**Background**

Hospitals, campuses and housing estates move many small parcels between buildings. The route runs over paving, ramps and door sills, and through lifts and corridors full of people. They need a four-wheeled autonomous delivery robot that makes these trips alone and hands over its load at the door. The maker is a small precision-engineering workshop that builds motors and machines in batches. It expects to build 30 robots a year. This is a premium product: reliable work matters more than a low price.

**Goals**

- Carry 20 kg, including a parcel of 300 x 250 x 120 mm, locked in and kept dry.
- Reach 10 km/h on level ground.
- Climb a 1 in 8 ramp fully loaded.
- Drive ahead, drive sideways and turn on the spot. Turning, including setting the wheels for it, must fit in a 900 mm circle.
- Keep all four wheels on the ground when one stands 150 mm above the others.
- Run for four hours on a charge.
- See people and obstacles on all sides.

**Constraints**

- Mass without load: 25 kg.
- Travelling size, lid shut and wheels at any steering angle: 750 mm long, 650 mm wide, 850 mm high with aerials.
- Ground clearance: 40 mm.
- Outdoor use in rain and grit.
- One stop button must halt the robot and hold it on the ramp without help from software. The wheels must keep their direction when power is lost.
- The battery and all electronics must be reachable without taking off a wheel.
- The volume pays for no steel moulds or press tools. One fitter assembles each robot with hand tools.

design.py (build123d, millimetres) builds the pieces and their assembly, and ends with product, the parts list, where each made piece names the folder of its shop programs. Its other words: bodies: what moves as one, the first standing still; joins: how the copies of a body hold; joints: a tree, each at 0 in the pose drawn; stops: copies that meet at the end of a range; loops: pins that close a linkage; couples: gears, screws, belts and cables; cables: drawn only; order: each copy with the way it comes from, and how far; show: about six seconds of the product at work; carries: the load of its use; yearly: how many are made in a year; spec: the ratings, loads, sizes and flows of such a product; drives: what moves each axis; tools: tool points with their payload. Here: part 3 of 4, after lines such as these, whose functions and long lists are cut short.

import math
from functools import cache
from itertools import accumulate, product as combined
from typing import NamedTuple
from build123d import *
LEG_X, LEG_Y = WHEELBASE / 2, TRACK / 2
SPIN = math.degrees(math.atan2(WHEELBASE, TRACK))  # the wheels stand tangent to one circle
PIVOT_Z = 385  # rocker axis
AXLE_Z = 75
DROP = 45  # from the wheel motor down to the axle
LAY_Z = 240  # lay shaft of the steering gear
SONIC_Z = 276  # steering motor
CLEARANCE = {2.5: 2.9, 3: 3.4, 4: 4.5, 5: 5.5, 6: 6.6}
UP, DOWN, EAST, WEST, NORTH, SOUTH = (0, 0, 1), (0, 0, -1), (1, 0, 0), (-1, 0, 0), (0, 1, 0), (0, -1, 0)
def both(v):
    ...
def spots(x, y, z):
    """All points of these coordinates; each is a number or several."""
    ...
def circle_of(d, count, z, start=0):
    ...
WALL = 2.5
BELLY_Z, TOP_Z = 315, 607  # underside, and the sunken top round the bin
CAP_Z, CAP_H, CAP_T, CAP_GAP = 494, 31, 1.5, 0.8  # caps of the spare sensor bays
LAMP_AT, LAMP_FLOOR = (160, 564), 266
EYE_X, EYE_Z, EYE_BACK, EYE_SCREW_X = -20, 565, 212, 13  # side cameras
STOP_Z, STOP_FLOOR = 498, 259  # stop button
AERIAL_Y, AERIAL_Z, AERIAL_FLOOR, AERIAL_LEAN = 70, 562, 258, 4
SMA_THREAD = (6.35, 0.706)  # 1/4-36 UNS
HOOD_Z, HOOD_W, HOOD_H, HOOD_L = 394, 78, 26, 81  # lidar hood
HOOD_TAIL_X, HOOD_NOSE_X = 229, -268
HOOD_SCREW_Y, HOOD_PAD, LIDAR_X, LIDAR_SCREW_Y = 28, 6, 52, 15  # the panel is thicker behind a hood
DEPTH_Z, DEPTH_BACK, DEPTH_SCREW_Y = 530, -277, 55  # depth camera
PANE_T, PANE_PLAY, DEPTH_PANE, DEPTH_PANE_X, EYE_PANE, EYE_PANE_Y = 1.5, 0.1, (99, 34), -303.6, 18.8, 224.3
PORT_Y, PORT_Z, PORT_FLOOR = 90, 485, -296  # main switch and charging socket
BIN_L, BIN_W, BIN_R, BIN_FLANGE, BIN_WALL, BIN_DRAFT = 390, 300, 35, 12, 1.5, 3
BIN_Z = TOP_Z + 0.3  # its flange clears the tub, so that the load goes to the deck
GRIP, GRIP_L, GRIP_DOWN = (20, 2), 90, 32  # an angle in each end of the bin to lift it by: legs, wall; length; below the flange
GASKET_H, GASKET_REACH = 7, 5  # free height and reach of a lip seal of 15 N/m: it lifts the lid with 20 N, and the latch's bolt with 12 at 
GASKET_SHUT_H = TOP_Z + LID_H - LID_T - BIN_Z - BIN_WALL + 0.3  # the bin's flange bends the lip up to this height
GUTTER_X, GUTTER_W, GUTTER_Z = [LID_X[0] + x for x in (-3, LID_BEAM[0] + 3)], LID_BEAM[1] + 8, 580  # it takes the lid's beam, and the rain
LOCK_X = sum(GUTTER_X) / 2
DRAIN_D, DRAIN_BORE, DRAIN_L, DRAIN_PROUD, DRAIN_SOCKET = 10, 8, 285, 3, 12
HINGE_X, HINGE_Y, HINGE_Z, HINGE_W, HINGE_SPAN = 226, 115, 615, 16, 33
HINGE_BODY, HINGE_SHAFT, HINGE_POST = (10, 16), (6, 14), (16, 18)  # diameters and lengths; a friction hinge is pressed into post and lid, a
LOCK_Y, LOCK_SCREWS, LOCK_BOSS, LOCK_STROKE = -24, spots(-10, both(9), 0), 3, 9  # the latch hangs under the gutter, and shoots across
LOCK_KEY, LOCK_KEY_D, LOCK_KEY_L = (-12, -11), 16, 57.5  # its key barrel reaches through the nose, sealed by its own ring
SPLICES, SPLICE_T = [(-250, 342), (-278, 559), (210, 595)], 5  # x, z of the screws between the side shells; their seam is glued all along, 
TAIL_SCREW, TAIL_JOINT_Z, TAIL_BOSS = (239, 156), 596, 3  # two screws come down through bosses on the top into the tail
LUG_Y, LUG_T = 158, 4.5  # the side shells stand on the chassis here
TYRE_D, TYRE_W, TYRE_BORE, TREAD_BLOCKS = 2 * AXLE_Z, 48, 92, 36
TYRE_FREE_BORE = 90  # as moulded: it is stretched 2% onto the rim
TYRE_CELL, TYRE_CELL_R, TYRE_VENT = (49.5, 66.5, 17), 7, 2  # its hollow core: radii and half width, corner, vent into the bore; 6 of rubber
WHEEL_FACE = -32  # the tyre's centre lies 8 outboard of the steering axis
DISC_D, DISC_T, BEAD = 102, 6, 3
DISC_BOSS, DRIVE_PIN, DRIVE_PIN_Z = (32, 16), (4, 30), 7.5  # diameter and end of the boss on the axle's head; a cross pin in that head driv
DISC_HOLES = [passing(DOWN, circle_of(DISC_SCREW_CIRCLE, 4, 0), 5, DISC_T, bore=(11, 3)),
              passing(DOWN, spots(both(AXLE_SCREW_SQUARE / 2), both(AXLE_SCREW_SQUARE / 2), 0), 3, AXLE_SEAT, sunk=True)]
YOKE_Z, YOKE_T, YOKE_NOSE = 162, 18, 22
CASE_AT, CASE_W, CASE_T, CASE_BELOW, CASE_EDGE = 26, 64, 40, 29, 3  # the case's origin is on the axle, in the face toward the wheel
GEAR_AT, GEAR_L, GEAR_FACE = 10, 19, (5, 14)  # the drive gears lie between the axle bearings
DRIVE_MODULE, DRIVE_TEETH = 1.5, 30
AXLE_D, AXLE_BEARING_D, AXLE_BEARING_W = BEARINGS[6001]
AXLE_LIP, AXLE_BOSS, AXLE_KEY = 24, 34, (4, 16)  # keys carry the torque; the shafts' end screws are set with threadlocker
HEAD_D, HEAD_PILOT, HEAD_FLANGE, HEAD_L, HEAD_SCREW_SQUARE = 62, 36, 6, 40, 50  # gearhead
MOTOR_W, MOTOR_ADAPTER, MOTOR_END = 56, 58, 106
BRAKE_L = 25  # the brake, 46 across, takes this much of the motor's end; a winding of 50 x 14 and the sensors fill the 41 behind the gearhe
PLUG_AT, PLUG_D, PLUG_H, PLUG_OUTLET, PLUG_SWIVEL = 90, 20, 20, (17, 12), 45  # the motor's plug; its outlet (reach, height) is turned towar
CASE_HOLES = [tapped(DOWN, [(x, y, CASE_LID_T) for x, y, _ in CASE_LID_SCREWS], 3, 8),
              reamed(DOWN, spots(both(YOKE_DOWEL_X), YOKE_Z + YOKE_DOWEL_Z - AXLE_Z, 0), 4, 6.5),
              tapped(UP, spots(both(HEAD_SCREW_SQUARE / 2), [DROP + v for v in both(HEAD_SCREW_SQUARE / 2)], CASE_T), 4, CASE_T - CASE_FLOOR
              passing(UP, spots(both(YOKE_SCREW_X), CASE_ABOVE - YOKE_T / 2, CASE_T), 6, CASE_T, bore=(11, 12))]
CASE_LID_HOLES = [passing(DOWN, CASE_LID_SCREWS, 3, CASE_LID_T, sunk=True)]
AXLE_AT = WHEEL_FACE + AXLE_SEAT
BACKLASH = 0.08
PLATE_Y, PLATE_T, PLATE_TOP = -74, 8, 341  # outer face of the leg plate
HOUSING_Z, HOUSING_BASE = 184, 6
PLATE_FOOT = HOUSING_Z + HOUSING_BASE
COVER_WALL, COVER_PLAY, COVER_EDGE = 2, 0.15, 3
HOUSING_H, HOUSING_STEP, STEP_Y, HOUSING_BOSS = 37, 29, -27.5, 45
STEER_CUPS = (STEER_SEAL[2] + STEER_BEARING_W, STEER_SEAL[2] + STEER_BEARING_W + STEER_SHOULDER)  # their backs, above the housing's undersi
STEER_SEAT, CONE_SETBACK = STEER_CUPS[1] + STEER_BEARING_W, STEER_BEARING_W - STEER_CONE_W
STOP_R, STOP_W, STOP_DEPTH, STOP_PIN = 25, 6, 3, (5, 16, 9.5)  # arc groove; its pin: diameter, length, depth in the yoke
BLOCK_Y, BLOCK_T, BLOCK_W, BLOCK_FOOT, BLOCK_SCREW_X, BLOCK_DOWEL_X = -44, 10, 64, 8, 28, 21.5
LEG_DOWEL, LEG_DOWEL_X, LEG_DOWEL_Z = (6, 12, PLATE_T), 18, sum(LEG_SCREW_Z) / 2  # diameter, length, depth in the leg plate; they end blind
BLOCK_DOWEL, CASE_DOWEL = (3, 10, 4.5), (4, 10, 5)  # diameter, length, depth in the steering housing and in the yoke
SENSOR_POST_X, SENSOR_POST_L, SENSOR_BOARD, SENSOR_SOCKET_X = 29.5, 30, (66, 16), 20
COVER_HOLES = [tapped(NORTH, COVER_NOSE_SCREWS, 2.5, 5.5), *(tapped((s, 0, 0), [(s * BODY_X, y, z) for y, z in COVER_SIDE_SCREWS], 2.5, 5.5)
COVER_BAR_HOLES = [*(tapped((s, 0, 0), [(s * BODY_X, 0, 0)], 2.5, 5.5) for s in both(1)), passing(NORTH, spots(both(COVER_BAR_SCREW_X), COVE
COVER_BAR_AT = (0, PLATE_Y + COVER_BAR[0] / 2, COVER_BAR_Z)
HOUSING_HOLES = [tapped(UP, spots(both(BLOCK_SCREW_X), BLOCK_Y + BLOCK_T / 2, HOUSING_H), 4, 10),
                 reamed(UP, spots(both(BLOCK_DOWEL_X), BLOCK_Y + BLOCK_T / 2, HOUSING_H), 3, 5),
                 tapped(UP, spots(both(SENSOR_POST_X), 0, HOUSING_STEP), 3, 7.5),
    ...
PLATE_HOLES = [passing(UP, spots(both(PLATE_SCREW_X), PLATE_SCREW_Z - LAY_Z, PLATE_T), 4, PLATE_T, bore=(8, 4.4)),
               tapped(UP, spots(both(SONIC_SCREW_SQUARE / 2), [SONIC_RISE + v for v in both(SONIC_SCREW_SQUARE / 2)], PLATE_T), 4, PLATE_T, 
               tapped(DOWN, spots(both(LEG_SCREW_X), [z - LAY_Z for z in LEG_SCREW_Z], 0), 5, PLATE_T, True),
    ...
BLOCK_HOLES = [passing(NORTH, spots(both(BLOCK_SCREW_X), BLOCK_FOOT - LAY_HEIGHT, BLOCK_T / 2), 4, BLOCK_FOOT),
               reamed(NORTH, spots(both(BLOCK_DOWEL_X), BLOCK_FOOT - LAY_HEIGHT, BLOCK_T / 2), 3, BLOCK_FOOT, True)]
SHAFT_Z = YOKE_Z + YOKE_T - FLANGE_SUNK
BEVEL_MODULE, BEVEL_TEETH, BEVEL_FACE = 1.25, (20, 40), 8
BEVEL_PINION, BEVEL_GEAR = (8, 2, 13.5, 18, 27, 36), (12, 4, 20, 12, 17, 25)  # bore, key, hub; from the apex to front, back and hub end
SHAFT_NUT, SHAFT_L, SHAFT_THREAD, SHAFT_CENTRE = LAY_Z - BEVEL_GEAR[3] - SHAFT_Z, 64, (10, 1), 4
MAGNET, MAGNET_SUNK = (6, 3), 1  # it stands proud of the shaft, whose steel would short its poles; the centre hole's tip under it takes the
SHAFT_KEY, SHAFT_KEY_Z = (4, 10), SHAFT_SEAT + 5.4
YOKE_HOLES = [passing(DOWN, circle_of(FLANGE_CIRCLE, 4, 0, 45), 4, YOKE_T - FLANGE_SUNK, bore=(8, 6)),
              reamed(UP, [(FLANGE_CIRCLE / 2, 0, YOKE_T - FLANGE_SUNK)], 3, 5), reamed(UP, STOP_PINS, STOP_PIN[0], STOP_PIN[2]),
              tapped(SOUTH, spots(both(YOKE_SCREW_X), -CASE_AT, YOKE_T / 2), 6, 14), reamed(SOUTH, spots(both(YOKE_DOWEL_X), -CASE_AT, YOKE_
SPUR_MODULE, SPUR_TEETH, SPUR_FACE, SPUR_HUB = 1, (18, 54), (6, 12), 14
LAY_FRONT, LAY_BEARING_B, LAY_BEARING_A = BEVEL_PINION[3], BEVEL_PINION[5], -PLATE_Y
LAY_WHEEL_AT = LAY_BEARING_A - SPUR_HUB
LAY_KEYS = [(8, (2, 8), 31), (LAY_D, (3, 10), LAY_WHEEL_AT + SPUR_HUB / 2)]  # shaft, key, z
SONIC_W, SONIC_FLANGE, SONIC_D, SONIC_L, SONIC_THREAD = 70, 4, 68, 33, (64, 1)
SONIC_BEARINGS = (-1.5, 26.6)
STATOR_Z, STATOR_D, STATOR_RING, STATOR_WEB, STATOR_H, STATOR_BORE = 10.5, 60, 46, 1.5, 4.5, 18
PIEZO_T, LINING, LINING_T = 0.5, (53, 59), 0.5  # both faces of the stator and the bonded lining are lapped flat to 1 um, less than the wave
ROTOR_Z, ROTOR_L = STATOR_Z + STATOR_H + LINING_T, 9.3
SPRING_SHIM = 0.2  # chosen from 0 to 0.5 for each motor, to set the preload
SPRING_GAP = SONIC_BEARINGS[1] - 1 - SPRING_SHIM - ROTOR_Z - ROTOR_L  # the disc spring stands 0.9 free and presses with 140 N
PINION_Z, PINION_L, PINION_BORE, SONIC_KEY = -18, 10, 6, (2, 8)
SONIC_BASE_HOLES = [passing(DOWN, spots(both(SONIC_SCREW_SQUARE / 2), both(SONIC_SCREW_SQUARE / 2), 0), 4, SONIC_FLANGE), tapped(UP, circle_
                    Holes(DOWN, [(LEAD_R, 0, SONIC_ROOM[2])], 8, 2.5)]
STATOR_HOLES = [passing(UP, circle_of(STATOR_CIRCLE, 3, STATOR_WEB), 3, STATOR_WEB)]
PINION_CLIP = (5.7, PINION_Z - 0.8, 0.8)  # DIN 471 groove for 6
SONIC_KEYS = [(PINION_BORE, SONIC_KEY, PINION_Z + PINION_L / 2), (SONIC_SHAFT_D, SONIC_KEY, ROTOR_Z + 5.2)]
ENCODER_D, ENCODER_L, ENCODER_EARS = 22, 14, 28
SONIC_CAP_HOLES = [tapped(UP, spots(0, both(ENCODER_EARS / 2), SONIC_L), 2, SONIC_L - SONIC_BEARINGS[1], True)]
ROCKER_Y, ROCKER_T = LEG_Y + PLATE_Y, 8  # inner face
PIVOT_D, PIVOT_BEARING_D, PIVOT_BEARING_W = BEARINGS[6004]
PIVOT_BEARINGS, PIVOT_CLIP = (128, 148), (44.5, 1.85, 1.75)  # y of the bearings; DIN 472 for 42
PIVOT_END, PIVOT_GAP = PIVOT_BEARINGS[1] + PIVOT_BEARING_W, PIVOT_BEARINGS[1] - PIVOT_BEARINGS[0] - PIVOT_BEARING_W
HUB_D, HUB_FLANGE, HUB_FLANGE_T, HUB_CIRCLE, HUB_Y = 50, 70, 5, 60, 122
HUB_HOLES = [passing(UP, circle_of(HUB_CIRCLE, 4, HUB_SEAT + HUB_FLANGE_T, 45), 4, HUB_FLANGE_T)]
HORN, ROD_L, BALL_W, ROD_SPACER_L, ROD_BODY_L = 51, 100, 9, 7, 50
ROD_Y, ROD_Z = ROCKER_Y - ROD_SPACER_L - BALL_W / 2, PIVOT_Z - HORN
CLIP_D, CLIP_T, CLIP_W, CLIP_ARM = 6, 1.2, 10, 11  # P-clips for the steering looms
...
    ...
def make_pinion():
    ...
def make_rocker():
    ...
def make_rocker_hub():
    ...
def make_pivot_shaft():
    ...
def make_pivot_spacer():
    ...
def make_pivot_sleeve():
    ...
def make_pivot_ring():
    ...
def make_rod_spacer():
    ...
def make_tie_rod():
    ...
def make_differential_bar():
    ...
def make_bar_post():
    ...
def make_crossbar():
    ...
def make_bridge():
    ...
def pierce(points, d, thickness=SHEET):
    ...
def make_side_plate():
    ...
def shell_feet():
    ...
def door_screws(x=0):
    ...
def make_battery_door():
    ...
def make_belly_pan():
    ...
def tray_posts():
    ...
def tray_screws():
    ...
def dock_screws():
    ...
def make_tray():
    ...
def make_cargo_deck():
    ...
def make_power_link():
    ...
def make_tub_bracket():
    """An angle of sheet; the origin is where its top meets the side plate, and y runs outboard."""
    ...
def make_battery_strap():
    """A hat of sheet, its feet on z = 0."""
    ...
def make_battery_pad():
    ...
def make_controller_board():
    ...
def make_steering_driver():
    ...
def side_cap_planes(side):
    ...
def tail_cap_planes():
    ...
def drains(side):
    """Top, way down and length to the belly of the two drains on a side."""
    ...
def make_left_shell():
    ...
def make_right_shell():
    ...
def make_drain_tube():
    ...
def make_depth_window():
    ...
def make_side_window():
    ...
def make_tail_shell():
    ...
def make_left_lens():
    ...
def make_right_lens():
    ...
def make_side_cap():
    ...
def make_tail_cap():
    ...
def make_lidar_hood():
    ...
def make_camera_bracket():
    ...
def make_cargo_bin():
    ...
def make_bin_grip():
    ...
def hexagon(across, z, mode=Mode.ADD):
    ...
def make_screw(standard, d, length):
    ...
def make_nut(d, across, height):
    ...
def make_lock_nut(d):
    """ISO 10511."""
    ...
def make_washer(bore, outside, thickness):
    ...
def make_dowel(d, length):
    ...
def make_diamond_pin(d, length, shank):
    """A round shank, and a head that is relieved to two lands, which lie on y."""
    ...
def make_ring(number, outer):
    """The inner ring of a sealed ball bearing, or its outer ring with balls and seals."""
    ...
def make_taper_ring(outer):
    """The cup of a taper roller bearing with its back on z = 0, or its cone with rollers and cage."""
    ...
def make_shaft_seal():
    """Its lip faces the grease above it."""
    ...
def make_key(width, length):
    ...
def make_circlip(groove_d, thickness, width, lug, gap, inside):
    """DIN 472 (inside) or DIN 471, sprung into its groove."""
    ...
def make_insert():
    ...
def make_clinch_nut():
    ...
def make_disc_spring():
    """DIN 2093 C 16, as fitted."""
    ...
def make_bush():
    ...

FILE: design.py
def make_grommet(hole, bore):
    lip = hole / 2 + 1.5
    return make_turned((bore / 2, -1.5), (lip, -1.5, 0.6), (lip, 0), (hole / 2, 0), (hole / 2, SHEET), (lip, SHEET), (lip, SHEET + 1.5, 0.6), (bore / 2, SHEET + 1.5))


def make_buffer():
    return make_turned((0, 4), (2, 4), (2, 0), (BUFFER_D / 2, 0), (BUFFER_D / 2, BUFFER_H), (0, BUFFER_H))


def make_cable_clip():
    """A P-clip, closed: it lies on z = 0, the cable runs along y, and the screw is at +x."""
    with BuildPart() as clip:
        with BuildSketch(Plane.XZ):
            Rectangle(CLIP_ARM + CLIP_W / 2, 2 * CLIP_T, align=Align.MIN)
            with Locations((0, CLIP_T + CLIP_D / 2)):
                Circle(CLIP_T + CLIP_D / 2)
                Circle(CLIP_D / 2, mode=Mode.SUBTRACT)
        extrude(amount=CLIP_W / 2, both=True)
        fillet(clip.edges().filter_by(Axis.Z).group_by(Axis.X)[-1], 4)
        pierce([(CLIP_ARM, 0)], 4.4, 2 * CLIP_T)
    return clip.part


def make_sensor_post():
    with BuildPart() as post:
        hexagon(5.5, (0, SENSOR_POST_L))
        peg((0, 0, 0), DOWN, 3, 6)
        peg((0, 0, SENSOR_POST_L), DOWN, 3, 8, Mode.SUBTRACT)
    return post.part


def make_earth_tag():
    """A ring terminal; its barrel points along +x."""
    with BuildPart() as tag:
        peg((0, 0, 0), UP, 6, TAG_T)
        block((0, 5), both(1.5), (0, TAG_T))
        rounded_slab((4.5, 11), both(1.5), (0, 3), 0.5)
        pierce([(0, 0)], 3.2)
    return tag.part


def make_rod_end_body():
    """ISO 12240-4, M6 male; the bore runs along y and the stud down."""
    with BuildPart() as body:
        peg((0, -3.375, 0), NORTH, 20, 6.75)
        fillet(body.edges().filter_by(GeomType.CIRCLE), 1)
        turned([(0, -36), (3, -36, 0.7), (3, -14), (3.3, -11), (3.3, -8), (0, -8)])
        for s in both(1):
            peg((0, s * 3.375, 0), (0, -s, 0), 14.9, 0.35, Mode.SUBTRACT)
        Sphere(6.38, mode=Mode.SUBTRACT)
    return body.part


def make_rod_end_ball():
    with BuildPart() as ball:
        Sphere(6.35)
        Box(13, BALL_W, 13, mode=Mode.INTERSECT)
        peg((0, -BALL_W, 0), NORTH, 6, 2 * BALL_W, Mode.SUBTRACT)
    return ball.part


# ================================================================ bought units
COMPUTER_HOLES, BOX_HOLES = spots(both(COMPUTER_SCREWS[0]), both(COMPUTER_SCREWS[1]), 0), spots(0, both(BOX_SCREW_Y), 0)
DRIVER_HOLES, DOCK_HOLES = spots(both(DRIVER_SCREW_X), 0, 0), spots(0, both(DOCK_SCREW_Y), 0)
CONTACTOR_TERMINALS, FUSE_TERMINALS = (spots(x - at[0], [y - at[1] for y in LINK_Y], FUSES[2]) for x, at in zip(LINK_X, (CONTACTOR_AT, FUSES_AT)))
OUTPUT_SHOULDER = GEAR_AT + GEAR_L - CASE_T


def make_tyre():
    r, half = TYRE_D / 2, TYRE_W / 2
    with BuildPart() as tyre:
        with BuildSketch(Plane.XZ):
            with BuildLine():
                for s in both(1):
                    Polyline((TYRE_FREE_BORE / 2, 0), (TYRE_FREE_BORE / 2, s * (half - BEAD)), (DISC_D / 2 + 1.5, s * (half - BEAD)), (DISC_D / 2 + 2.5, s * (half - 0.5)))
                    Spline((DISC_D / 2 + 2.5, s * (half - 0.5)), (r - 14, s * half), (r - 6.5, s * (half - 2)), (r - 2, s * (half - 7)))
                ThreePointArc((r - 2, 7 - half), (r, 0), (r - 2, half - 7))
            make_face()
        revolve(axis=Axis.Z)
        for z in both(7):
            groove(TYRE_D - 5, z - 0.8, 1.6, TYRE_D + 2)
        with BuildPart(mode=Mode.PRIVATE) as sipes:
            for s in both(1):
                extrude(outline([(r + 1, s * 7), (r - 2.2, s * 7), (r - 4.2, s * (half - 8)), (r - 10, s * (half - 1)), (r - 10, s * (half + 1)), (r + 1, s * (half + 1))], Plane.XZ), 1.5, both=True)
            with Locations(Rot(Z=180 / TREAD_BLOCKS)):
                block((r - 2.2, r + 1), both(1), both(7))
        add([Rot(Z=360 * k / TREAD_BLOCKS) * sipes.part for k in range(TREAD_BLOCKS)], mode=Mode.SUBTRACT)
        inner, outer, wide = TYRE_CELL
        revolve(outline([(inner, -wide), (outer, -wide), (outer, wide), (inner, wide)], Plane.XZ, TYRE_CELL_R), Axis.Z, mode=Mode.SUBTRACT)
        peg((0, 0, 0), EAST, TYRE_VENT, (inner + outer) / 2, Mode.SUBTRACT)
    return tyre.part


def make_gearhead():
    with BuildPart() as head:
        rounded_slab(both(HEAD_D / 2), both(HEAD_D / 2), (0, HEAD_FLANGE), 4)
        turned([(0, -4), (HEAD_PILOT / 2 - 0.02, -4, 0.5), (HEAD_PILOT / 2 - 0.02, 0), (HEAD_D / 2 - 0.2, 0), (HEAD_D / 2 - 0.2, HEAD_L, 1), (0, HEAD_L)])
        peg((0, 0, -4), UP, 15.1, 24.1, Mode.SUBTRACT)
        pierce(spots(both(HEAD_SCREW_SQUARE / 2), both(HEAD_SCREW_SQUARE / 2), 0), CLEARANCE[4], HEAD_FLANGE)
    return head.part


def make_output_shaft():
    end = OUTPUT_SHOULDER - GEAR_L + 0.2
    with BuildPart() as shaft:
        turned([(0, end), (AXLE_D / 2, end, 0.5), (AXLE_D / 2, OUTPUT_SHOULDER), (7.5, OUTPUT_SHOULDER), (7.5, 20), (0, 20)])
        keyseat(AXLE_D, AXLE_KEY, OUTPUT_SHOULDER - GEAR_L / 2)
        peg((0, 0, end), UP, 5, 11, Mode.SUBTRACT)
    return shaft.part


def make_wheel_motor():
    relief = HEAD_SCREW_SQUARE / 2 - 4.2
    with BuildPart() as motor:
        rounded_slab(both(MOTOR_W / 2 + 2), both(MOTOR_W / 2 + 2), (HEAD_L, MOTOR_ADAPTER), 2)
        block(both(MOTOR_W / 2), both(MOTOR_W / 2), (MOTOR_ADAPTER, MOTOR_END))
        chamfer(motor.edges().group_by(Axis.Z)[-1], 2)
        for x, y in combined(both(1), both(1)):
            rounded_slab((x * relief, x * 40), (y * relief, y * 40), (HEAD_L, MOTOR_END), 3, Mode.SUBTRACT)
            peg((x * (MOTOR_W / 2 + 2), y * 14, (HEAD_L + MOTOR_ADAPTER) / 2), (-x, 0, 0), 5, 2, Mode.SUBTRACT)  # clamp screws of the adapter
        with BuildSketch(Plane.XY.offset(MOTOR_END - BRAKE_L)):  # seam between motor and brake
            Rectangle(MOTOR_W + 2, MOTOR_W + 2)
            Rectangle(MOTOR_W - 1, MOTOR_W - 1, mode=Mode.SUBTRACT)
        extrude(amount=0.8, mode=Mode.SUBTRACT)
    return motor.part


def make_motor_plug():
    """An angled plug that swivels on its socket; the cable leaves along +x."""
    with BuildPart() as plug:
        turned([(0, 0), (PLUG_D / 2, 0), (PLUG_D / 2, PLUG_H, 2), (0, PLUG_H)])
        peg((0, 0, PLUG_OUTLET[1]), EAST, 15, PLUG_OUTLET[0] - 3)
        peg((PLUG_OUTLET[0] - 3, 0, PLUG_OUTLET[1]), EAST, 15, 3, end_d=13)
    return plug.part


def make_bevel(which):
    """A straight bevel gear with its apex at the origin; a gap lies on +x."""
    teeth, (bore, key, hub, front, back, end) = BEVEL_TEETH[which], (BEVEL_PINION, BEVEL_GEAR)[which]
    angle = math.atan2(teeth, BEVEL_TEETH[1 - which])
    cone = BEVEL_MODULE * teeth / 2 / math.sin(angle)
    along, out = Vector(math.sin(angle), 0, math.cos(angle)), Vector(math.cos(angle), 0, -math.sin(angle))
    small = 1 - BEVEL_FACE / cone
    tip, root = along * cone + out * BEVEL_MODULE, along * cone - out * 1.6 * BEVEL_MODULE
    corners = [(p.X, p.Z) for p in (root * small, tip * small, tip, root)]
    front_r = min(corners[0][0] - 2 * abs(front - corners[0][1]), corners[0][0] - 0.3)
    with BuildPart() as gear:
        turned([(bore / 2, front), (front_r, front), *corners, (min(root.X - 1.5, hub), back), (hub / 2, back), (hub / 2, end, 0.3), (bore / 2, end)])
        back_cone = Plane(along * cone - out * cone * math.tan(angle), x_dir=out, z_dir=along)
        gap = tooth_gap(BEVEL_MODULE, teeth / math.cos(angle), BACKLASH, back_cone).face().outer_wire()
        cutter = Solid.make_loft([gap.scale(f, about=(0, 0, 0)) for f in (small - 0.06, 1.06)], ruled=True)
        add([Rot(Z=360 * k / teeth) * cutter for k in range(teeth)], mode=Mode.SUBTRACT)
        keyway(bore, key, (0, end))
    return gear.part


def make_encoder():
    with BuildPart() as encoder:
        turned([(4.2, 0), (ENCODER_D / 2, 0), (ENCODER_D / 2, ENCODER_L, 1.5), (0, ENCODER_L), (0, 9), (4.2, 9)])
        for y in both(ENCODER_EARS / 2):
            peg((0, y, 0), UP, 7, 1.5)
        pierce(spots(0, both(ENCODER_EARS / 2), 0), 2.4)
    return encoder.part


def casing(size, screws=(), radius=3, edge=1):
    """A closed unit that stands on z = 0, with M3 holes in its base."""
    with BuildPart() as box:
        rounded_slab(both(size[0] / 2), both(size[1] / 2), (0, size[2]), radius)
        chamfer(box.edges().group_by(Axis.Z)[-1], edge)
        if screws:
            pierce(screws, 3, 6)
    return box.part


def plugs(way, places, width, height):
    """Sockets with their plugs in; one cut corner keys each."""
    w, h = width / 2, height / 2
    for at in places:
        extrude(outline([(-w, -h), (w, -h), (w, h - 2), (w - 2, h), (-w, h)], Plane(at, x_dir=NORTH, z_dir=way)), PLUG_PROUD)


def make_battery():
    """Its contacts lie out of a finger's reach, in a well in its top."""
    well = (DOCK_AT[0] - BATTERY_X, DOCK_AT[1], BATTERY[2])
    with BuildPart() as battery:
        add(casing(BATTERY, radius=4, edge=3))
        chamfer(battery.edges().group_by(Axis.Z)[0], 2)
        rounded_slab(*([at + v for v in both(size / 2 + 0.1)] for at, size in zip(well, DOCK_NOSE[:2])), (BATTERY[2] - DOCK_NOSE[2], BATTERY[2]), 2, Mode.SUBTRACT)
    return battery.part


def make_battery_socket():
    """It hangs from z = 0; its nose floats 1 each way, and leads itself into the pack."""
    with BuildPart() as socket:
        rounded_slab(both(DOCK[0] / 2), both(DOCK[1] / 2), (-DOCK[2], 0), 2)
        rounded_slab(both(DOCK_NOSE[0] / 2), both(DOCK_NOSE[1] / 2), (-DOCK[2] - DOCK_NOSE[2], -DOCK[2]), 2)
        chamfer(socket.edges().group_by(Axis.Z)[0], 1.8)
        for at in DOCK_HOLES:
            peg(at, DOWN, 3, 6, Mode.SUBTRACT)
    return socket.part


def make_wheel_socket():
    """It goes through the pan from above, with its lead to the driver on it; z points down."""
    d, _, length = SOCKET_THREAD
    with BuildPart() as socket:
        turned([(0, -SOCKET_BACK), (8, -SOCKET_BACK, 2), (8, -3), (d / 2, -3), (d / 2, length, 0.7), (0, length)])
        hexagon(24, (-3, 0))
    return socket.part


def make_wheel_plug():
    """Its coupling ring starts at z = 0."""
    d, depth = SOCKET_THREAD[0], PLUG_THREAD_L
    return make_turned((d / 2, 0), (12, 0, 0.5), (12, 13, 1), (9, 13), (9, WHEEL_PLUG_L - 8), (7, WHEEL_PLUG_L), (0, WHEEL_PLUG_L), (0, depth), (d / 2, depth))


def make_wheel_driver():
    with BuildPart() as driver:
        add(casing(DRIVER, DRIVER_HOLES))
        plugs(UP, spots(both(DRIVER_PLUGS[0]), both(DRIVER_PLUGS[1]), DRIVER[2]), 10, 12)
        rounded_slab(both(MOTOR_PLUG[0] / 2), both(MOTOR_PLUG[1] / 2), (DRIVER[2], DRIVER[2] + MOTOR_PLUG[1]), 2)
    return driver.part


def make_computer():
    with BuildPart() as computer:
        add(casing(COMPUTER, COMPUTER_HOLES))
        for y in range(-42, 43, 6):  # cooling fins
            block(both(COMPUTER[0] / 2 - 6), (y - 2, y + 2), (COMPUTER[2] - 6, COMPUTER[2]), Mode.SUBTRACT)
        plugs(WEST, spots(-COMPUTER[0] / 2, list(COMPUTER_PLUGS.values()), COMPUTER_PLUG_Z), 11, 7)
        plugs(EAST, [(COMPUTER[0] / 2, *COMPUTER_LINK)], 12, 6)
    return computer.part


def make_contactor():
    with BuildPart() as contactor:
        add(casing(CONTACTOR, BOX_HOLES, 2))
        for x, y, z in CONTACTOR_TERMINALS:  # each in a bay that is open from above
            block((x - TERMINAL_INSET, x + TERMINAL_INSET), (y - LINK_W / 2 - 1, y + LINK_W / 2 + 1), (z, CONTACTOR[2]), Mode.SUBTRACT)
            peg((x, y, z), DOWN, 4, 8, Mode.SUBTRACT)
        plugs(EAST, [(CONTACTOR[0] / 2, *COIL_PLUG)], 6, 6)
    return contactor.part


def make_fuse_block():
    with BuildPart() as fuses:
        add(casing(FUSES, BOX_HOLES))
        plugs(UP, [(*at, FUSES[2]) for at in FUSE_PLUGS.values()], 13, 10)
        for at in FUSE_TERMINALS:
            peg(at, DOWN, 4, 8, Mode.SUBTRACT)
        for y in (-22, -13, -4, 5):  # blade fuses
            block((7, 18), (y - 2, y + 2), (FUSES[2], FUSES[2] + 8))
    return fuses.part


def make_tail_lamp():
    return casing((30, 17, 4), radius=2)


def make_lidar():
    """It hangs from z = 0."""
    with BuildPart() as lidar:
        rounded_slab(both(23), both(23), (-28, 0), 4)
        turned([(0, -57), (20, -57, 2), (22, -36), (22, -28), (0, -28)])
        for y in both(LIDAR_SCREW_Y):
            peg((0, y, 0), DOWN, 3, 7, Mode.SUBTRACT)
    return lidar.part


def make_side_camera():
    with BuildPart() as camera:
        rounded_slab(both(16), both(16), (-BOARD_T, 0), 2)
        turned([(0, 0), (7, 0), (7, 11, 1), (4, 11), (0, 11.8)])
        for x in both(EYE_SCREW_X):
            peg((x, 0, 0), DOWN, 2.4, BOARD_T, Mode.SUBTRACT)
    return camera.part


def make_depth_camera():
    with BuildPart() as camera:
        rounded_slab(both(45), both(12.5), (0, 25), 6)
        for x in (-30, -12, 20, 33):
            peg((x, 0, 25), DOWN, 9, 0.6, Mode.SUBTRACT)
        pierce(spots(both(22.5), 0, 0), 3, 6)
    return camera.part


def make_aerial():
    """Its SMA stud points down the z axis, and the whip along y."""
    knuckle = (0, 0, 23)
    with BuildPart() as aerial:
        turned([(0, -8), (SMA_THREAD[0] / 2, -8, 0.4), (SMA_THREAD[0] / 2, 0), (5.5, 0), (5.5, knuckle[2]), (0, knuckle[2])])
        with Locations(Location(knuckle, (AERIAL_LEAN - 90, 0, 0))):
            with Locations((0, 0, -7)):
                Cylinder(6, 195, align=(Align.CENTER, Align.CENTER, Align.MIN))
        fillet(aerial.edges().filter_by(GeomType.CIRCLE).filter_by(lambda e: abs(e.radius - 6) < 0.01).sort_by(Axis.Y)[-1], 4)
    return aerial.part


def make_stop_body():
    with BuildPart() as body:
        turned([(0, -28), (7.5, -28), (7.5, -9.5), (8, -9.5), (8, 0), (10, 0), (10, 5, 1), (6.7, 5), (6.7, 1), (7.2, 1), (7.2, -5), (0, -5)])
        for x, y in combined(both(3.5), both(3.5)):
            block((x - 1.4, x + 1.4), (y - 0.25, y + 0.25), (-34, -28))
    return body.part


def make_stop_head():
    with BuildPart() as head:
        turned([(0, -1), (7.1, -1), (7.1, 1), (6.6, 1), (6.6, 13), (14.5, 13, 1), (14.5, 27), (0, 27)])
        fillet(head.edges().group_by(Axis.Z)[-1], 3)
    return head.part


def make_port(socket):
    """Main switch or charging socket, for a 20 mm hole."""
    with BuildPart() as port:
        turned([(0, -24), (8, -24), (8, -14), (10, -14), (10, 0), (12.5, 0), (12.5, 2.5, 1), (8, 2.5), (8, -8 if socket else 3.5), (0, -8 if socket else 3.5)])
        for x, y, z in circle_of(9, 3, -8) if socket else ():
            peg((x, y, z), UP, 2.5, 8)
    return port.part


def make_lid_gasket():
    """Its foot sticks to the lid at z = 0, and its lip slants outward and down, bent as it sits under the shut lid."""
    lip = math.hypot(GASKET_REACH, GASKET_H - 1)
    reach = math.sqrt(lip ** 2 - (GASKET_SHUT_H - 1) ** 2)
    with BuildPart() as gasket:
        for inset, mode in ((0, Mode.ADD), (1.6, Mode.SUBTRACT)):
            for grow, z in ((4 - inset, -1), (4 + reach - inset, -GASKET_SHUT_H)):
                with BuildSketch(Plane.XY.offset(z)):
                    RectangleRounded(BIN_L + 2 * grow, BIN_W + 2 * grow, BIN_R + grow)
            loft(mode=mode)
        for grow, mode in ((9, Mode.ADD), (2, Mode.SUBTRACT)):
            rounded_slab(both(BIN_L / 2 + grow), both(BIN_W / 2 + grow), (-1, 0), BIN_R + grow, mode)
    return gasket.part


def make_hinge_part(shaft):
    """The knurled body of a friction hinge, or its knurled shaft; z runs outboard from the lid's knuckle."""
    (d, length), (pin, reach) = HINGE_BODY, HINGE_SHAFT
    start = 0.5 + HINGE_POST[1] - length
    if shaft:
        return make_turned((0, -reach), (pin / 2, -reach, 0.5), (pin / 2, start + 12), (0, start + 12))
    return make_turned((pin / 2 + 0.03, start), (d / 2, start, 0.5), (d / 2, start + length), (0, start + length), (0, start + 12.1), (pin / 2 + 0.03, start + 12.1))


def make_lock_body():
    """It hangs from z = 0; the bolt shoots along +x, and the key barrel points along +y."""
    x, z = LOCK_KEY
    with BuildPart() as body:
        block((-38, 18), both(16), (-24, 0))
        peg((x, 0, z), NORTH, LOCK_KEY_D, LOCK_KEY_L)
        block((x - 1, x + 1), (LOCK_KEY_L - 3, LOCK_KEY_L), (z - 4, z + 4), Mode.SUBTRACT)
        block((-14, 18), both(4.6), (-14.1, -4.9), Mode.SUBTRACT)
        block((-3 - LOCK_STROKE, 0), both(5.6), (-15.1, -3.9), Mode.SUBTRACT)
        for at in LOCK_SCREWS:
            peg(at, DOWN, 3, 7, Mode.SUBTRACT)
    return body.part


def make_lock_bolt():
    with BuildPart() as bolt:
        extrude(outline([(-3, -14), (28, -14), (28, -12), (20, -5), (-3, -5)], Plane.XZ), 4.5, both=True)
        block((-3, 0), both(5.5), (-15, -4))
    return bolt.part


# ================================================================ places
CORNERS = {"front left": (-1, -1), "front right": (-1, 1), "rear left": (1, -1), "rear right": (1, 1)}
HANDS = [-x * y for x, y in CORNERS.values()]  # the way that each wheel has turned from straight ahead
FLIP = Rot(180, 0, 0)
WORLD = [Location()]
SIDES = [Rot(Z=180), Location()]  # left and right; y runs outboard


def inboard(y, z):
    return Location((0, y, z), (90, 0, 0))


def outboard(y, z):
    return Location((0, y, z), (-90, 0, 0))


def facing(at, way, x=None):
    return Plane(at, x_dir=x, z_dir=way).location


def within(frames, *places):
    return [frame * place for frame in frames for place in places]


def up(*heights):
    return [Pos(Z=z) for z in heights]


def heads(holes, lift=0):
    """Where the screws of these holes bear."""
    return [facing(Vector(at) + Vector(holes.way) * (lift - (holes.bore[1] if holes.bore else 0)), holes.way) for at in holes.at]


def pin_foot(holes, which, pin):
    """Where a pin stands in one of two holes; x runs along the line through both."""
    return facing(Vector(holes.at[which]) - Vector(holes.way) * pin[2], holes.way, EAST)


def copies(piece, frames, *places):
    return [place * piece for place in within(frames, *(places or WORLD))]


LEGS = [Location((x * LEG_X, y * LEG_Y, 0), (0, 0, 90 - 90 * y)) for x, y in CORNERS.values()]
KNUCKLES = [leg * Rot(Z=hand * SPIN) for leg, hand in zip(LEGS, HANDS)]
AXLES = within(KNUCKLES, inboard(0, AXLE_Z))
DISCS, CASES = within(AXLES, Pos(Z=WHEEL_FACE)), within(AXLES, Pos(Z=CASE_AT))
MOTORS = within(CASES, Pos(0, DROP, CASE_T))
MOTOR_PLUGS = [motor * facing((0, MOTOR_W / 2, PLUG_AT), NORTH, UP) * Rot(Z=hand * PLUG_SWIVEL) for motor, hand in zip(MOTORS, HANDS)]
OUTPUTS = within(MOTORS, Rot(Z=180 / DRIVE_TEETH))
YOKES, SHAFTS = within(KNUCKLES, Pos(Z=YOKE_Z)), within(KNUCKLES, Pos(Z=SHAFT_Z))
HOUSINGS, PLATES = within(LEGS, Pos(Z=HOUSING_Z)), within(LEGS, inboard(PLATE_Y, LAY_Z))
BLOCKS = within(LEGS, inboard(BLOCK_Y + BLOCK_T, LAY_Z))
BEVEL_RATIO, SPUR_RATIO = BEVEL_TEETH[1] / BEVEL_TEETH[0], SPUR_TEETH[1] / SPUR_TEETH[0]
LAY_TURNS = [180 / BEVEL_TEETH[0] + BEVEL_RATIO * hand * SPIN for hand in HANDS]
LAYS = [leg * inboard(0, LAY_Z) * Rot(Z=turn) for leg, turn in zip(LEGS, LAY_TURNS)]
SONICS = within(LEGS, inboard(PLATE_Y - PLATE_T, SONIC_Z))
ROTORS = [sonic * Rot(Z=180 / SPUR_TEETH[0] - SPUR_RATIO * turn) for sonic, turn in zip(SONICS, LAY_TURNS)]
STATORS = [sonic * Rot(Z=90 - 90 * hand) for sonic, hand in zip(SONICS, HANDS)]  # each lead leaves toward the middle
SENSORS = within(HOUSINGS, Pos(Z=HOUSING_STEP + SENSOR_POST_L))
PIVOTS = within(SIDES, outboard(0, PIVOT_Z))
ROCKERS = within(SIDES, facing((0, ROCKER_Y, PIVOT_Z), NORTH, WEST))
RODS = [facing((ROD_L / 2, y, ROD_Z), EAST, UP) for y in both(ROD_Y)]
ROD_ENDS = within(RODS, Pos(Z=-ROD_L / 2) * FLIP, Pos(Z=ROD_L / 2))
CHEEKS = [inboard(y, 0) for y in (-CHEEK_Y, CHEEK_Y + CHEEK_T)]
BRACKETS = [Location((x * BUFFER_X, y * DECK[1], BRACKET_Z), (0, 0, 90 - 90 * y)) for x, y in CORNERS.values()]
CLIPS = [facing((x * CLIP_AT[0], y * DECK[1], CLIP_AT[1]), (0, y, 0), (-x, 0, 0)) for x, y in CORNERS.values()]
ROCKER_CLIPS = [facing((x * ROCKER_CLIP_AT[0], y * ROCKER_Y, ROCKER_CLIP_AT[1]), (0, -y, 0), UP) for x, y in CORNERS.values()]
EARTHS = [facing((x * EARTH_AT[0], y * ROCKER_Y, EARTH_AT[1]), (0, -y, 0), DOWN) for x, y in CORNERS.values()]
SOCKETS = [facing((x, y, BELLY_Z), DOWN) for x, y in WHEEL_SOCKETS]
WHEEL_PLUGS = within(SOCKETS, Pos(Z=SOCKET_THREAD[2] - PLUG_THREAD_L))
DRIVERS = [facing((x, y * CHEEK_Y, DRIVER_Z), (0, -y, 0), EAST) for y in both(1) for x in DRIVER_X]
HOODS = [Location((HOOD_NOSE_X, 0, HOOD_Z), (0, 0, 180)), Pos(HOOD_TAIL_X, 0, HOOD_Z)]
EYES = [facing((EYE_X, y * EYE_BACK, EYE_Z), (0, y, 0), EAST) for y in both(1)]
DEPTH = facing((DEPTH_BACK, 0, DEPTH_Z), WEST, NORTH)
PORTS = [facing((PORT_FLOOR, y, PORT_Z), WEST) for y in both(PORT_Y)]
AERIALS = [facing((AERIAL_FLOOR, y, AERIAL_Z), EAST, NORTH) for y in both(AERIAL_Y)]
STOP = facing((STOP_FLOOR, 0, STOP_Z), EAST)
LOCK = Location((LOCK_X, LOCK_Y, GUTTER_Z - WALL), (0, 0, 90))
HINGES = [facing((HINGE_X, y * (HINGE_Y + HINGE_W / 2), HINGE_Z), (0, y, 0)) for y in both(1)]
DRAIN_TUBES = [facing(top + way * (length + DRAIN_PROUD - DRAIN_L), way) for y in both(1) for top, way, length in drains(y)]
GRIPS = within(SIDES, Location((BIN_L / 2 - BIN_WALL, 0, BIN_Z + BIN_WALL), (0, BIN_DRAFT, 0)) * facing((0, 0, -GRIP_DOWN), DOWN, SOUTH))
PAN_Z, BOARD_Z = BELLY_Z - SHEET, TRAY_TOP + BOARD_POST

if __name__ == "__main__":
    steering_bearings = Pos(Z=STEER_CUPS[0]) * FLIP, Pos(Z=STEER_CUPS[1])
    cover_screws = [Pos(at) * p for at, sets in (((0, 0, HOUSING_Z), COVER_HOLES), (COVER_BAR_AT, COVER_BAR_HOLES[:2])) for holes in sets for p in heads(holes, COVER_WALL + COVER_PLAY)]
    axle_bearings = up(GEAR_AT - AXLE_BEARING_W, GEAR_AT + GEAR_L)
    lay_bearings = up(LAY_BEARING_A, LAY_BEARING_B)
    assembly = Compound(children=[
        # chassis
        Pos(Z=PAN_Z) * make_belly_pan(),  # Belly pan-1
        *copies(make_crossbar(), WORLD, *(Pos(x, 0, z) for x, z in BEAMS)),  # Crossbar
        *copies(make_side_plate(), CHEEKS),  # Side plate
        Pos(ROD_L, 0, BRIDGE_Z) * make_bridge(),  # Bridge-1
        *copies(make_screw(7380, 5, 12), [facing((x, y * (CHEEK_Y + CHEEK_T), z), (0, y, 0)) for y in both(1) for x, z in (*BEAMS, *BRIDGE_SCREWS)]),  # Frame screw
        *copies(make_screw(7380, 4, 10), [facing(at, DOWN) for at in spots(PAN_BEAMS, both(BEAM_SCREW_Y), PAN_Z)]),  # Pan screw
        outboard(0, PIVOT_Z) * make_pivot_shaft(),  # Pivot shaft-1
        Pos(Z=TRAY_Z) * make_tray(),  # Tray-1
        *copies(make_screw(7380, 4, 10), [Pos(at) for at in spots(TRAY_BEAMS, both(BEAM_SCREW_Y), TRAY_TOP)]),  # Tray screw
        Pos(Z=DECK_Z) * make_cargo_deck(),  # Cargo deck-1
        *copies(make_screw(10642, 4, 10), [Pos(Z=DECK_Z)], *heads(DECK_HOLES[0])),  # Deck screw
        *copies(make_tub_bracket(), BRACKETS),  # Tub bracket
        *copies(make_screw(7380, 4, 12), BRACKETS, *(facing((x, BRACKET_T, -BRACKET_SCREW_Z), NORTH) for x in both(BRACKET_SCREW_X))),  # Tub bracket screw
        *copies(make_lock_nut(4), BRACKETS, *(facing((x, -CHEEK_T, -BRACKET_SCREW_Z), SOUTH) for x in both(BRACKET_SCREW_X))),  # Tub bracket nut
        *copies(make_clinch_nut(), BRACKETS, facing((0, LUG_Y - DECK[1], -BRACKET_T), DOWN)),  # Lug nut
        *copies(make_clinch_nut(), BRACKETS, facing((0, DECK_SCREW_Y - DECK[1], -BRACKET_T), DOWN)),  # Deck nut
        *copies(make_buffer(), BRACKETS, facing((0, BUFFER_Y - DECK[1], -BRACKET_T), DOWN)),  # Buffer
        *copies(make_screw(7380, 4, 6), BRACKETS, Pos(Y=BUFFER_Y - DECK[1])),  # Buffer screw
        *copies(make_cable_clip(), CLIPS),  # Cable clip
        *copies(make_screw(7380, 4, 12), CLIPS, Pos(CLIP_ARM, 0, 2 * CLIP_T)),  # Clip screw
        *copies(make_lock_nut(4), CLIPS, facing((CLIP_ARM, 0, -CHEEK_T), DOWN)),  # Clip nut
        *copies(make_wheel_socket(), SOCKETS),  # Wheel socket
        *copies(make_nut(SOCKET_THREAD[0], 24, SOCKET_NUT_T), SOCKETS, Pos(Z=SHEET)),  # Socket nut
        *copies(make_wheel_plug(), WHEEL_PLUGS),  # Wheel plug
        *copies(make_grommet(20, 15), [Pos(x, y, TRAY_Z) for x, y in TRAY_WAYS]),  # Tray grommet
        # differential
        Pos(ROD_L, 0, BELLY_Z) * make_bar_post(),  # Bar post-1
        facing((ROD_L, 0, PAN_Z), DOWN) * make_screw(7380, 5, 10),  # Post screw-1
        Pos(ROD_L, 0, ROD_Z) * make_differential_bar(),  # Differential bar-1
        facing((ROD_L, 0, BAR_Z), DOWN) * make_bush(),  # Bar bush-1
        *copies(make_tie_rod(), RODS),  # Tie rod
        *copies(make_nut(6, 10, 3), RODS, Pos(Z=-ROD_BODY_L / 2) * FLIP, Pos(Z=ROD_BODY_L / 2)),  # Rod nut
        *copies(make_rod_end_body(), ROD_ENDS),  # Rod end
        *copies(make_rod_end_ball(), ROD_ENDS),  # Rod end ball
        *copies(make_rod_spacer(), [p for y in both(1) for p in (facing((0, y * ROCKER_Y, ROD_Z), (0, -y, 0)), facing((ROD_L, y * BAR_END, ROD_Z), (0, y, 0)))]),  # Rod spacer
        *copies(make_screw(7380, 6, 25), [p for y in both(1) for p in (facing((0, y * (ROD_Y - BALL_W / 2), ROD_Z), (0, -y, 0)), facing((ROD_L, y * (ROD_Y + BALL_W / 2), ROD_Z), (0, y, 0)))]),  # Rod screw
        # rockers
        *copies(make_rocker(), ROCKERS),  # Rocker
        *copies(make_rocker_hub(), PIVOTS, Pos(Z=HUB_Y)),  # Rocker hub
        *copies(make_screw(4762, 4, 12), within(PIVOTS, Pos(Z=HUB_Y)), *heads(HUB_HOLES[0])),  # Hub screw
        *copies(make_ring(6004, False), PIVOTS, *up(*PIVOT_BEARINGS)),  # Pivot bearing inner
        *copies(make_ring(6004, True), PIVOTS, *up(*PIVOT_BEARINGS)),  # Pivot bearing outer
        *copies(make_pivot_spacer(), PIVOTS, Pos(Z=CHEEK_Y + CHEEK_T)),  # Pivot spacer

        *copies(make_pivot_sleeve(), PIVOTS, Pos(Z=PIVOT_BEARINGS[0] + PIVOT_BEARING_W)),  # Pivot sleeve
        *copies(make_pivot_ring(), PIVOTS, Pos(Z=PIVOT_BEARINGS[0] + PIVOT_BEARING_W)),  # Pivot ring
        *copies(make_circlip(PIVOT_CLIP[0], PIVOT_CLIP[2], 4.1, 5.9, 8, True), PIVOTS, Pos(Z=PIVOT_BEARINGS[0] - PIVOT_CLIP[2])),  # Pivot circlip
        *copies(make_washer(8.4, 24, 2), PIVOTS, Pos(Z=PIVOT_END)),  # Pivot washer
        *copies(make_screw(7380, 8, 20), PIVOTS, Pos(Z=PIVOT_END + 2)),  # Pivot screw
        *copies(make_screw(7380, 5, 16), PLATES, *heads(PLATE_HOLES[2], ROCKER_T)),  # Leg screw
        *copies(make_dowel(*LEG_DOWEL[:2]), PLATES, pin_foot(PLATE_HOLES[5], 0, LEG_DOWEL)),  # Leg dowel
        *copies(make_diamond_pin(*LEG_DOWEL), PLATES, pin_foot(PLATE_HOLES[5], 1, LEG_DOWEL)),  # Leg diamond pin
        *copies(make_cable_clip(), ROCKER_CLIPS),  # Rocker clip
        *copies(make_screw(7380, 4, 10), ROCKER_CLIPS, Pos(CLIP_ARM, 0, 2 * CLIP_T)),  # Rocker clip screw
        *copies(make_earth_tag(), EARTHS),  # Earth tag
        *copies(make_screw(7380, 3, 16), EARTHS, Pos(Z=-ROCKER_T) * FLIP),  # Earth screw
        *copies(make_lock_nut(3), EARTHS, Pos(Z=TAG_T)),  # Earth nut
        # steering units
        *copies(make_leg_plate(), PLATES),  # Leg plate
        *copies(make_steering_housing(), HOUSINGS),  # Steering housing
        *copies(make_screw(4762, 4, 12), PLATES, *heads(PLATE_HOLES[0])),  # Plate screw
        *copies(make_screw(4762, 4, 10), HOUSINGS, *heads(HOUSING_HOLES[3])),  # Foot screw
        *copies(make_dowel(3, 8), HOUSINGS, *heads(HOUSING_HOLES[5], -4)),  # Plate dowel
        *copies(make_taper_ring(False), HOUSINGS, *steering_bearings),  # Steering bearing inner
        *copies(make_taper_ring(True), HOUSINGS, *steering_bearings),  # Steering bearing outer
        *copies(make_steering_sleeve(), HOUSINGS, Pos(Z=STEER_CUPS[0] - CONE_SETBACK)),  # Steering sleeve
        *copies(make_shaft_seal(), HOUSINGS),  # Steering seal
        *copies(make_steering_shaft(), SHAFTS),  # Steering shaft
        *copies(make_key(*SHAFT_KEY), SHAFTS, key_plane(BEVEL_GEAR[0], SHAFT_KEY, SHAFT_KEY_Z).location),  # Steering key
        *copies(make_bevel(1), KNUCKLES, Pos(Z=LAY_Z) * FLIP),  # Bevel gear
        *copies(make_lock_nut(10), SHAFTS, Pos(Z=SHAFT_NUT)),  # Steering nut
        *copies(make_turned((0, 0), (MAGNET[0] / 2, 0, 0.15), (MAGNET[0] / 2, MAGNET[1], 0.15), (0, MAGNET[1])), SHAFTS, Pos(Z=SHAFT_L - MAGNET_SUNK)),  # Angle magnet
        *copies(make_sensor_post(), HOUSINGS, *heads(HOUSING_HOLES[2])),  # Sensor post
        *copies(make_sensor_board(), SENSORS, Pos(Z=BOARD_T) * FLIP),  # Sensor board
        *copies(make_screw(7380, 3, 6), SENSORS, *(Pos(x, 0, BOARD_T) for x in both(SENSOR_POST_X))),  # Sensor screw
        *copies(make_bearing_block(), BLOCKS),  # Bearing block
        *copies(make_screw(4762, 4, 16), BLOCKS, *heads(BLOCK_HOLES[0])),  # Block screw
        *copies(make_dowel(*BLOCK_DOWEL[:2]), HOUSINGS, pin_foot(HOUSING_HOLES[1], 0, BLOCK_DOWEL)),  # Block dowel
        *copies(make_diamond_pin(*BLOCK_DOWEL), HOUSINGS, pin_foot(HOUSING_HOLES[1], 1, BLOCK_DOWEL)),  # Block diamond pin
        *copies(make_lay_shaft(), LAYS),  # Lay shaft
        *copies(make_ring(6900, False), LAYS, *lay_bearings),  # Lay bearing inner
        *copies(make_ring(6900, True), LAYS, *lay_bearings),  # Lay bearing outer
        *copies(make_bevel(0), LAYS),  # Bevel pinion
        *copies(make_key(*LAY_KEYS[0][1]), LAYS, key_plane(*LAY_KEYS[0]).location),  # Bevel key
        *copies(make_washer(3.2, 9, 0.8), LAYS, Pos(Z=LAY_FRONT) * FLIP),  # Bevel washer
        *copies(make_screw(7380, 3, 6), LAYS, Pos(Z=LAY_FRONT - 0.8) * FLIP),  # Bevel screw
        *copies(make_lay_wheel(), LAYS, Pos(Z=LAY_WHEEL_AT)),  # Lay wheel
        *copies(make_key(*LAY_KEYS[1][1]), LAYS, key_plane(*LAY_KEYS[1]).location),  # Lay key
        *copies(make_blue_cover(), LEGS),  # Blue cover
        *copies(make_screw(7380, 2.5, 6), LEGS, *cover_screws),  # Cover screw
        *copies(make_cover_gasket(), LEGS, facing((0, PLATE_Y, PLATE_FOOT), NORTH, WEST)),  # Cover gasket
        *copies(make_cover_bar(), LEGS, Pos(COVER_BAR_AT)),  # Cover bar
        *copies(make_screw(7380, 3, 16), within(LEGS, Pos(COVER_BAR_AT)), *heads(COVER_BAR_HOLES[2])),  # Cover bar screw
        # ultrasonic motors
        *copies(make_motor_base(), STATORS),  # Motor base
        *copies(make_screw(4762, 4, 10), SONICS, *(Pos(x, y, SONIC_FLANGE) for x, y, _ in SONIC_BASE_HOLES[0].at)),  # Motor screw
        *copies(make_stator(), STATORS, Pos(Z=STATOR_Z)),  # Stator
        *copies(make_washer(STATOR_RING, STATOR_D, PIEZO_T), SONICS, Pos(Z=STATOR_Z - PIEZO_T)),  # Piezo ring
        *copies(make_screw(7380, 3, 8), within(STATORS, Pos(Z=STATOR_Z)), *heads(STATOR_HOLES[0])),  # Stator screw
        *copies(make_ring(688, False), SONICS, *up(*SONIC_BEARINGS)),  # Motor bearing inner
        *copies(make_ring(688, True), SONICS, *up(*SONIC_BEARINGS)),  # Motor bearing outer
        *copies(make_motor_shaft(), ROTORS),  # Motor shaft
        *copies(make_rotor(), ROTORS, Pos(Z=ROTOR_Z)),  # Rotor
        *copies(make_friction_lining(), ROTORS, Pos(Z=ROTOR_Z - LINING_T)),  # Friction lining
        *copies(make_disc_spring(), ROTORS, Pos(Z=ROTOR_Z + ROTOR_L)),  # Disc spring
        *copies(make_washer(8.05, 14, SPRING_SHIM), ROTORS, Pos(Z=ROTOR_Z + ROTOR_L + SPRING_GAP)),  # Spring shim
        *copies(make_key(*SONIC_KEY), ROTORS, *(key_plane(*key).location for key in SONIC_KEYS)),  # Motor key
        *copies(make_pinion(), ROTORS, Pos(Z=PINION_Z)),  # Pinion
        *copies(make_circlip(PINION_CLIP[0], 0.7, 1.3, 2.7, 1.4, False), ROTORS, Pos(Z=PINION_Z - 0.7)),  # Pinion circlip
        *copies(make_motor_cap(), STATORS),  # Motor cap
        *copies(make_encoder(), STATORS, Pos(Z=SONIC_L)),  # Encoder
        *copies(make_washer(4.04, 8, 8), ROTORS, Pos(Z=SONIC_L + 0.5)),  # Encoder hub
        *copies(make_screw(4762, 2, 6), STATORS, *heads(SONIC_CAP_HOLES[0], 1.5)),  # Encoder screw
        # knuckles and wheels
        *copies(make_yoke(), YOKES),  # Yoke
        *copies(make_screw(4762, 4, 12), YOKES, *heads(YOKE_HOLES[0])),  # Yoke screw
        *copies(make_dowel(3, 10), YOKES, *heads(YOKE_HOLES[1], -4.5)),  # Yoke dowel
        *copies(make_dowel(*STOP_PIN[:2]), [yoke * heads(YOKE_HOLES[2], -STOP_PIN[2])[hand < 0] for yoke, hand in zip(YOKES, HANDS)]),  # Stop pin
        *copies(make_gear_case(), CASES),  # Gear case
        *copies(make_screw(4762, 6, 40), CASES, *heads(CASE_HOLES[3])),  # Case screw
        *copies(make_dowel(*CASE_DOWEL[:2]), YOKES, pin_foot(YOKE_HOLES[4], 0, CASE_DOWEL)),  # Case dowel
        *copies(make_diamond_pin(*CASE_DOWEL), YOKES, pin_foot(YOKE_HOLES[4], 1, CASE_DOWEL)),  # Case diamond pin
        *copies(make_case_lid(), CASES),  # Case lid
        *copies(make_screw(10642, 3, 10), CASES, *heads(CASE_LID_HOLES[0])),  # Case lid screw
        *copies(make_gearhead(), MOTORS),  # Gearhead
        *copies(make_wheel_motor(), MOTORS),  # Wheel motor
        *copies(make_motor_plug(), MOTOR_PLUGS),  # Motor plug
        *copies(make_output_shaft(), OUTPUTS),  # Output shaft
        *copies(make_screw(4762, 4, 12), CASES, *heads(CASE_HOLES[2], HEAD_FLANGE)),  # Gearhead screw
        *copies(make_drive_gear(), [p for case, output in zip(CASES, OUTPUTS) for p in (case * Pos(Z=GEAR_AT), output * Pos(Z=GEAR_AT - CASE_T))]),  # Drive gear
        *copies(make_key(*AXLE_KEY), [p * key_plane(AXLE_D, AXLE_KEY, GEAR_AT + GEAR_L / 2).location for case, output in zip(CASES, OUTPUTS) for p in (case, output * Pos(Z=-CASE_T))]),  # Drive key
        *copies(make_washer(5.3, 15, 1), [p for case, output in zip(CASES, OUTPUTS) for p in (case * Pos(Z=GEAR_AT + GEAR_L + AXLE_BEARING_W), output * Pos(Z=GEAR_AT - CASE_T) * FLIP)]),  # End washer
        *copies(make_screw(7380, 5, 10), [p * Pos(Z=1) for case, output in zip(CASES, OUTPUTS) for p in (case * Pos(Z=GEAR_AT + GEAR_L + AXLE_BEARING_W), output * Pos(Z=GEAR_AT - CASE_T) * FLIP)]),  # End screw
        *copies(make_axle(), AXLES, Pos(Z=AXLE_AT)),  # Axle
        *copies(make_dowel(*DRIVE_PIN), AXLES, facing((-DRIVE_PIN[1] / 2, 0, AXLE_AT + DRIVE_PIN_Z), EAST)),  # Drive pin
        *copies(make_ring(6001, False), CASES, *axle_bearings),  # Axle bearing inner
        *copies(make_ring(6001, True), CASES, *axle_bearings),  # Axle bearing outer
        *copies(make_hub_disc(), DISCS),  # Hub disc
        *copies(make_rim(), DISCS, Pos(Z=DISC_T)),  # Rim
        *copies(make_tyre(), DISCS, Pos(Z=TYRE_W / 2)),  # Tyre
        *copies(make_screw(7380, 5, 10), DISCS, *heads(DISC_HOLES[0])),  # Rim screw
        *copies(make_screw(10642, 3, 10), DISCS, *heads(DISC_HOLES[1])),  # Axle screw
        # power and control
        Pos(BATTERY_X, 0, PAN_Z - SHEET) * make_battery_door(),  # Battery door-1
        *copies(make_clinch_nut(), [Pos(x, y, BELLY_Z) for x, y, _ in door_screws(BATTERY_X)]),  # Door nut
        *copies(make_screw(7380, 4, 6), [facing((x, y, PAN_Z - SHEET), DOWN) for x, y, _ in door_screws(BATTERY_X)]),  # Door screw
        Pos(BATTERY_X, 0, PAN_Z) * make_battery(),  # Battery-1
        Pos(*DOCK_AT, TRAY_Z) * make_battery_socket(),  # Battery socket-1
        *copies(make_screw(7380, 3, 6), [Pos(x, y, TRAY_TOP) for x, y in dock_screws()]),  # Socket screw
        Pos(BATTERY_X, 0, PAN_Z) * make_battery_strap(),  # Battery strap-1
        Pos(BATTERY_X, 0, PAN_Z + STRAP_H - PAD_T) * make_battery_pad(),  # Battery pad-1
        *copies(make_clinch_nut(), [Pos(at) for at in spots(BATTERY_X, both(STRAP_SCREW_Y), PAN_Z + SHEET)]),  # Strap nut
        *copies(make_screw(7380, 4, 6), [facing(at, DOWN) for at in spots(BATTERY_X, both(STRAP_SCREW_Y), PAN_Z - SHEET)]),  # Strap screw
        *copies(make_wheel_driver(), DRIVERS),  # Wheel driver
        *copies(make_screw(7380, 3, 8), DRIVERS, *(facing((x, y, -CHEEK_T), DOWN) for x, y, _ in DRIVER_HOLES)),  # Driver screw
        Pos(*COMPUTER_AT, TRAY_TOP) * make_computer(),  # Computer-1
        Pos(*CONTACTOR_AT, TRAY_TOP) * make_contactor(),  # Contactor-1
        Pos(*FUSES_AT, TRAY_TOP) * make_fuse_block(),  # Fuse block-1
        *copies(make_power_link(), [Pos(at) for at in spots(sum(LINK_X) / 2, LINK_Y, TRAY_TOP + FUSES[2])]),  # Power link
        *copies(make_screw(7380, 4, 8), [Pos(at) for at in spots(LINK_X, LINK_Y, TRAY_TOP + FUSES[2] + SHEET)]),  # Link screw
        *copies(make_screw(7380, 3, 6), [facing((x, y, TRAY_Z), DOWN) for x, y in tray_screws()]),  # Unit screw
        *copies(make_washer(3, 4.2, BOARD_POST + SHEET), [Pos(x, y, TRAY_Z) for x, y in tray_posts()]),  # Board post
        Pos(*CONTROLLER_AT, BOARD_Z) * make_controller_board(),  # Controller board-1
        *copies(make_steering_driver(), [Pos(x, y, BOARD_Z) for x, y in SONIC_BOARDS]),  # Steering driver
        *copies(make_screw(7380, 3, 6), [Pos(x, y, BOARD_Z + BOARD_T) for x, y in tray_posts()]),  # Board screw
        # tub
        Location() * make_left_shell(),  # Left shell-1
        Location() * make_right_shell(),  # Right shell-1
        Location() * make_tail_shell(),  # Tail shell-1
        *copies(make_screw(4762, 4, 16), [facing((x, -SPLICE_T, z), SOUTH) for x, z in SPLICES]),  # Splice screw
        *copies(make_lock_nut(4), [facing((x, SPLICE_T, z), NORTH) for x, z in SPLICES]),  # Splice nut
        *copies(make_insert(), [facing((x, y, BELLY_Z), DOWN) for x, y in shell_feet()]),  # Foot insert
        *copies(make_screw(7380, 4, 8), [facing((x, y, PAN_Z), DOWN) for x, y in shell_feet()]),  # Shell screw
        *copies(make_insert(), [Pos(at) for at in spots(TAIL_SCREW[0], both(TAIL_SCREW[1]), TAIL_JOINT_Z)]),  # Tail insert
        *copies(make_screw(7380, 4, 20), [Pos(at) for at in spots(TAIL_SCREW[0], both(TAIL_SCREW[1]), TOP_Z + TAIL_BOSS)]),  # Tail screw
        *copies(make_drain_tube(), DRAIN_TUBES),  # Drain tube
        *copies(make_screw(7380, 4, 10), [Pos(at) for at in spots(both(BUFFER_X), both(LUG_Y), BRACKET_Z + LUG_T)]),  # Lug screw
        *copies(make_side_cap(), [plane.offset(-CAP_T).location for side in both(1) for plane in side_cap_planes(side)]),  # Side cap
        *copies(make_tail_cap(), [plane.offset(-CAP_T).location for plane in tail_cap_planes()]),  # Tail cap
        Location() * make_left_lens(),  # Left lens-1
        Location() * make_right_lens(),  # Right lens-1
        *copies(make_tail_lamp(), [facing((LAMP_FLOOR, y, LAMP_AT[1]), EAST, NORTH) for y in both(LAMP_AT[0])]),  # Tail lamp
        *copies(make_aerial(), AERIALS),  # Aerial
        *copies(make_nut(SMA_THREAD[0], 8, 1.8), AERIALS, Pos(Z=-WALL) * FLIP),  # Aerial nut
        STOP * make_stop_body(),  # Stop button-1
        STOP * make_stop_head(),  # Stop button head-1
        STOP * Pos(Z=-2) * FLIP * make_nut(16, 20, 4),  # Stop button nut-1
        PORTS[0] * make_port(False),  # Main switch-1
        PORTS[1] * make_port(True),  # Charging socket-1
        *copies(make_nut(20, 23, 3), PORTS, Pos(Z=-2) * FLIP),  # Panel nut
        *copies(make_lidar_hood(), HOODS),  # Lidar hood
        *copies(make_screw(0, 2.9, 13), HOODS, *(facing((-HOOD_PAD, y, HOOD_H / 2), WEST) for y in both(HOOD_SCREW_Y))),  # Hood screw
        *copies(make_lidar(), HOODS, Pos(LIDAR_X, 0, HOOD_H - WALL)),  # Lidar
        *copies(make_screw(10642, 3, 8), HOODS, *(Pos(LIDAR_X, y, HOOD_H) for y in both(LIDAR_SCREW_Y))),  # Lidar screw
        *copies(make_side_camera(), EYES),  # Side camera
        *copies(make_side_window(), EYES, Pos(Z=EYE_PANE_Y - EYE_BACK)),  # Side window
        *copies(make_screw(0, 2.2, 6.5), EYES, *(facing((x, 0, -BOARD_T), DOWN) for x in both(EYE_SCREW_X))),  # Camera screw
        DEPTH * make_depth_camera(),  # Depth camera-1
        DEPTH * Pos(Z=DEPTH_BACK - DEPTH_PANE_X) * make_depth_window(),  # Depth window-1
        DEPTH * FLIP * make_camera_bracket(),  # Camera bracket-1
        *copies(make_screw(7380, 3, 6), [DEPTH], *(facing((x, 0, -SHEET), DOWN) for x in both(22.5))),  # Depth camera screw
        *copies(make_screw(0, 2.9, 9.5), [DEPTH], *(facing((x, 0, -SHEET), DOWN) for x in both(DEPTH_SCREW_Y))),  # Bracket screw
        Pos(Z=BIN_Z) * make_cargo_bin(),  # Cargo bin-1
        *copies(make_bin_grip(), GRIPS),  # Bin grip
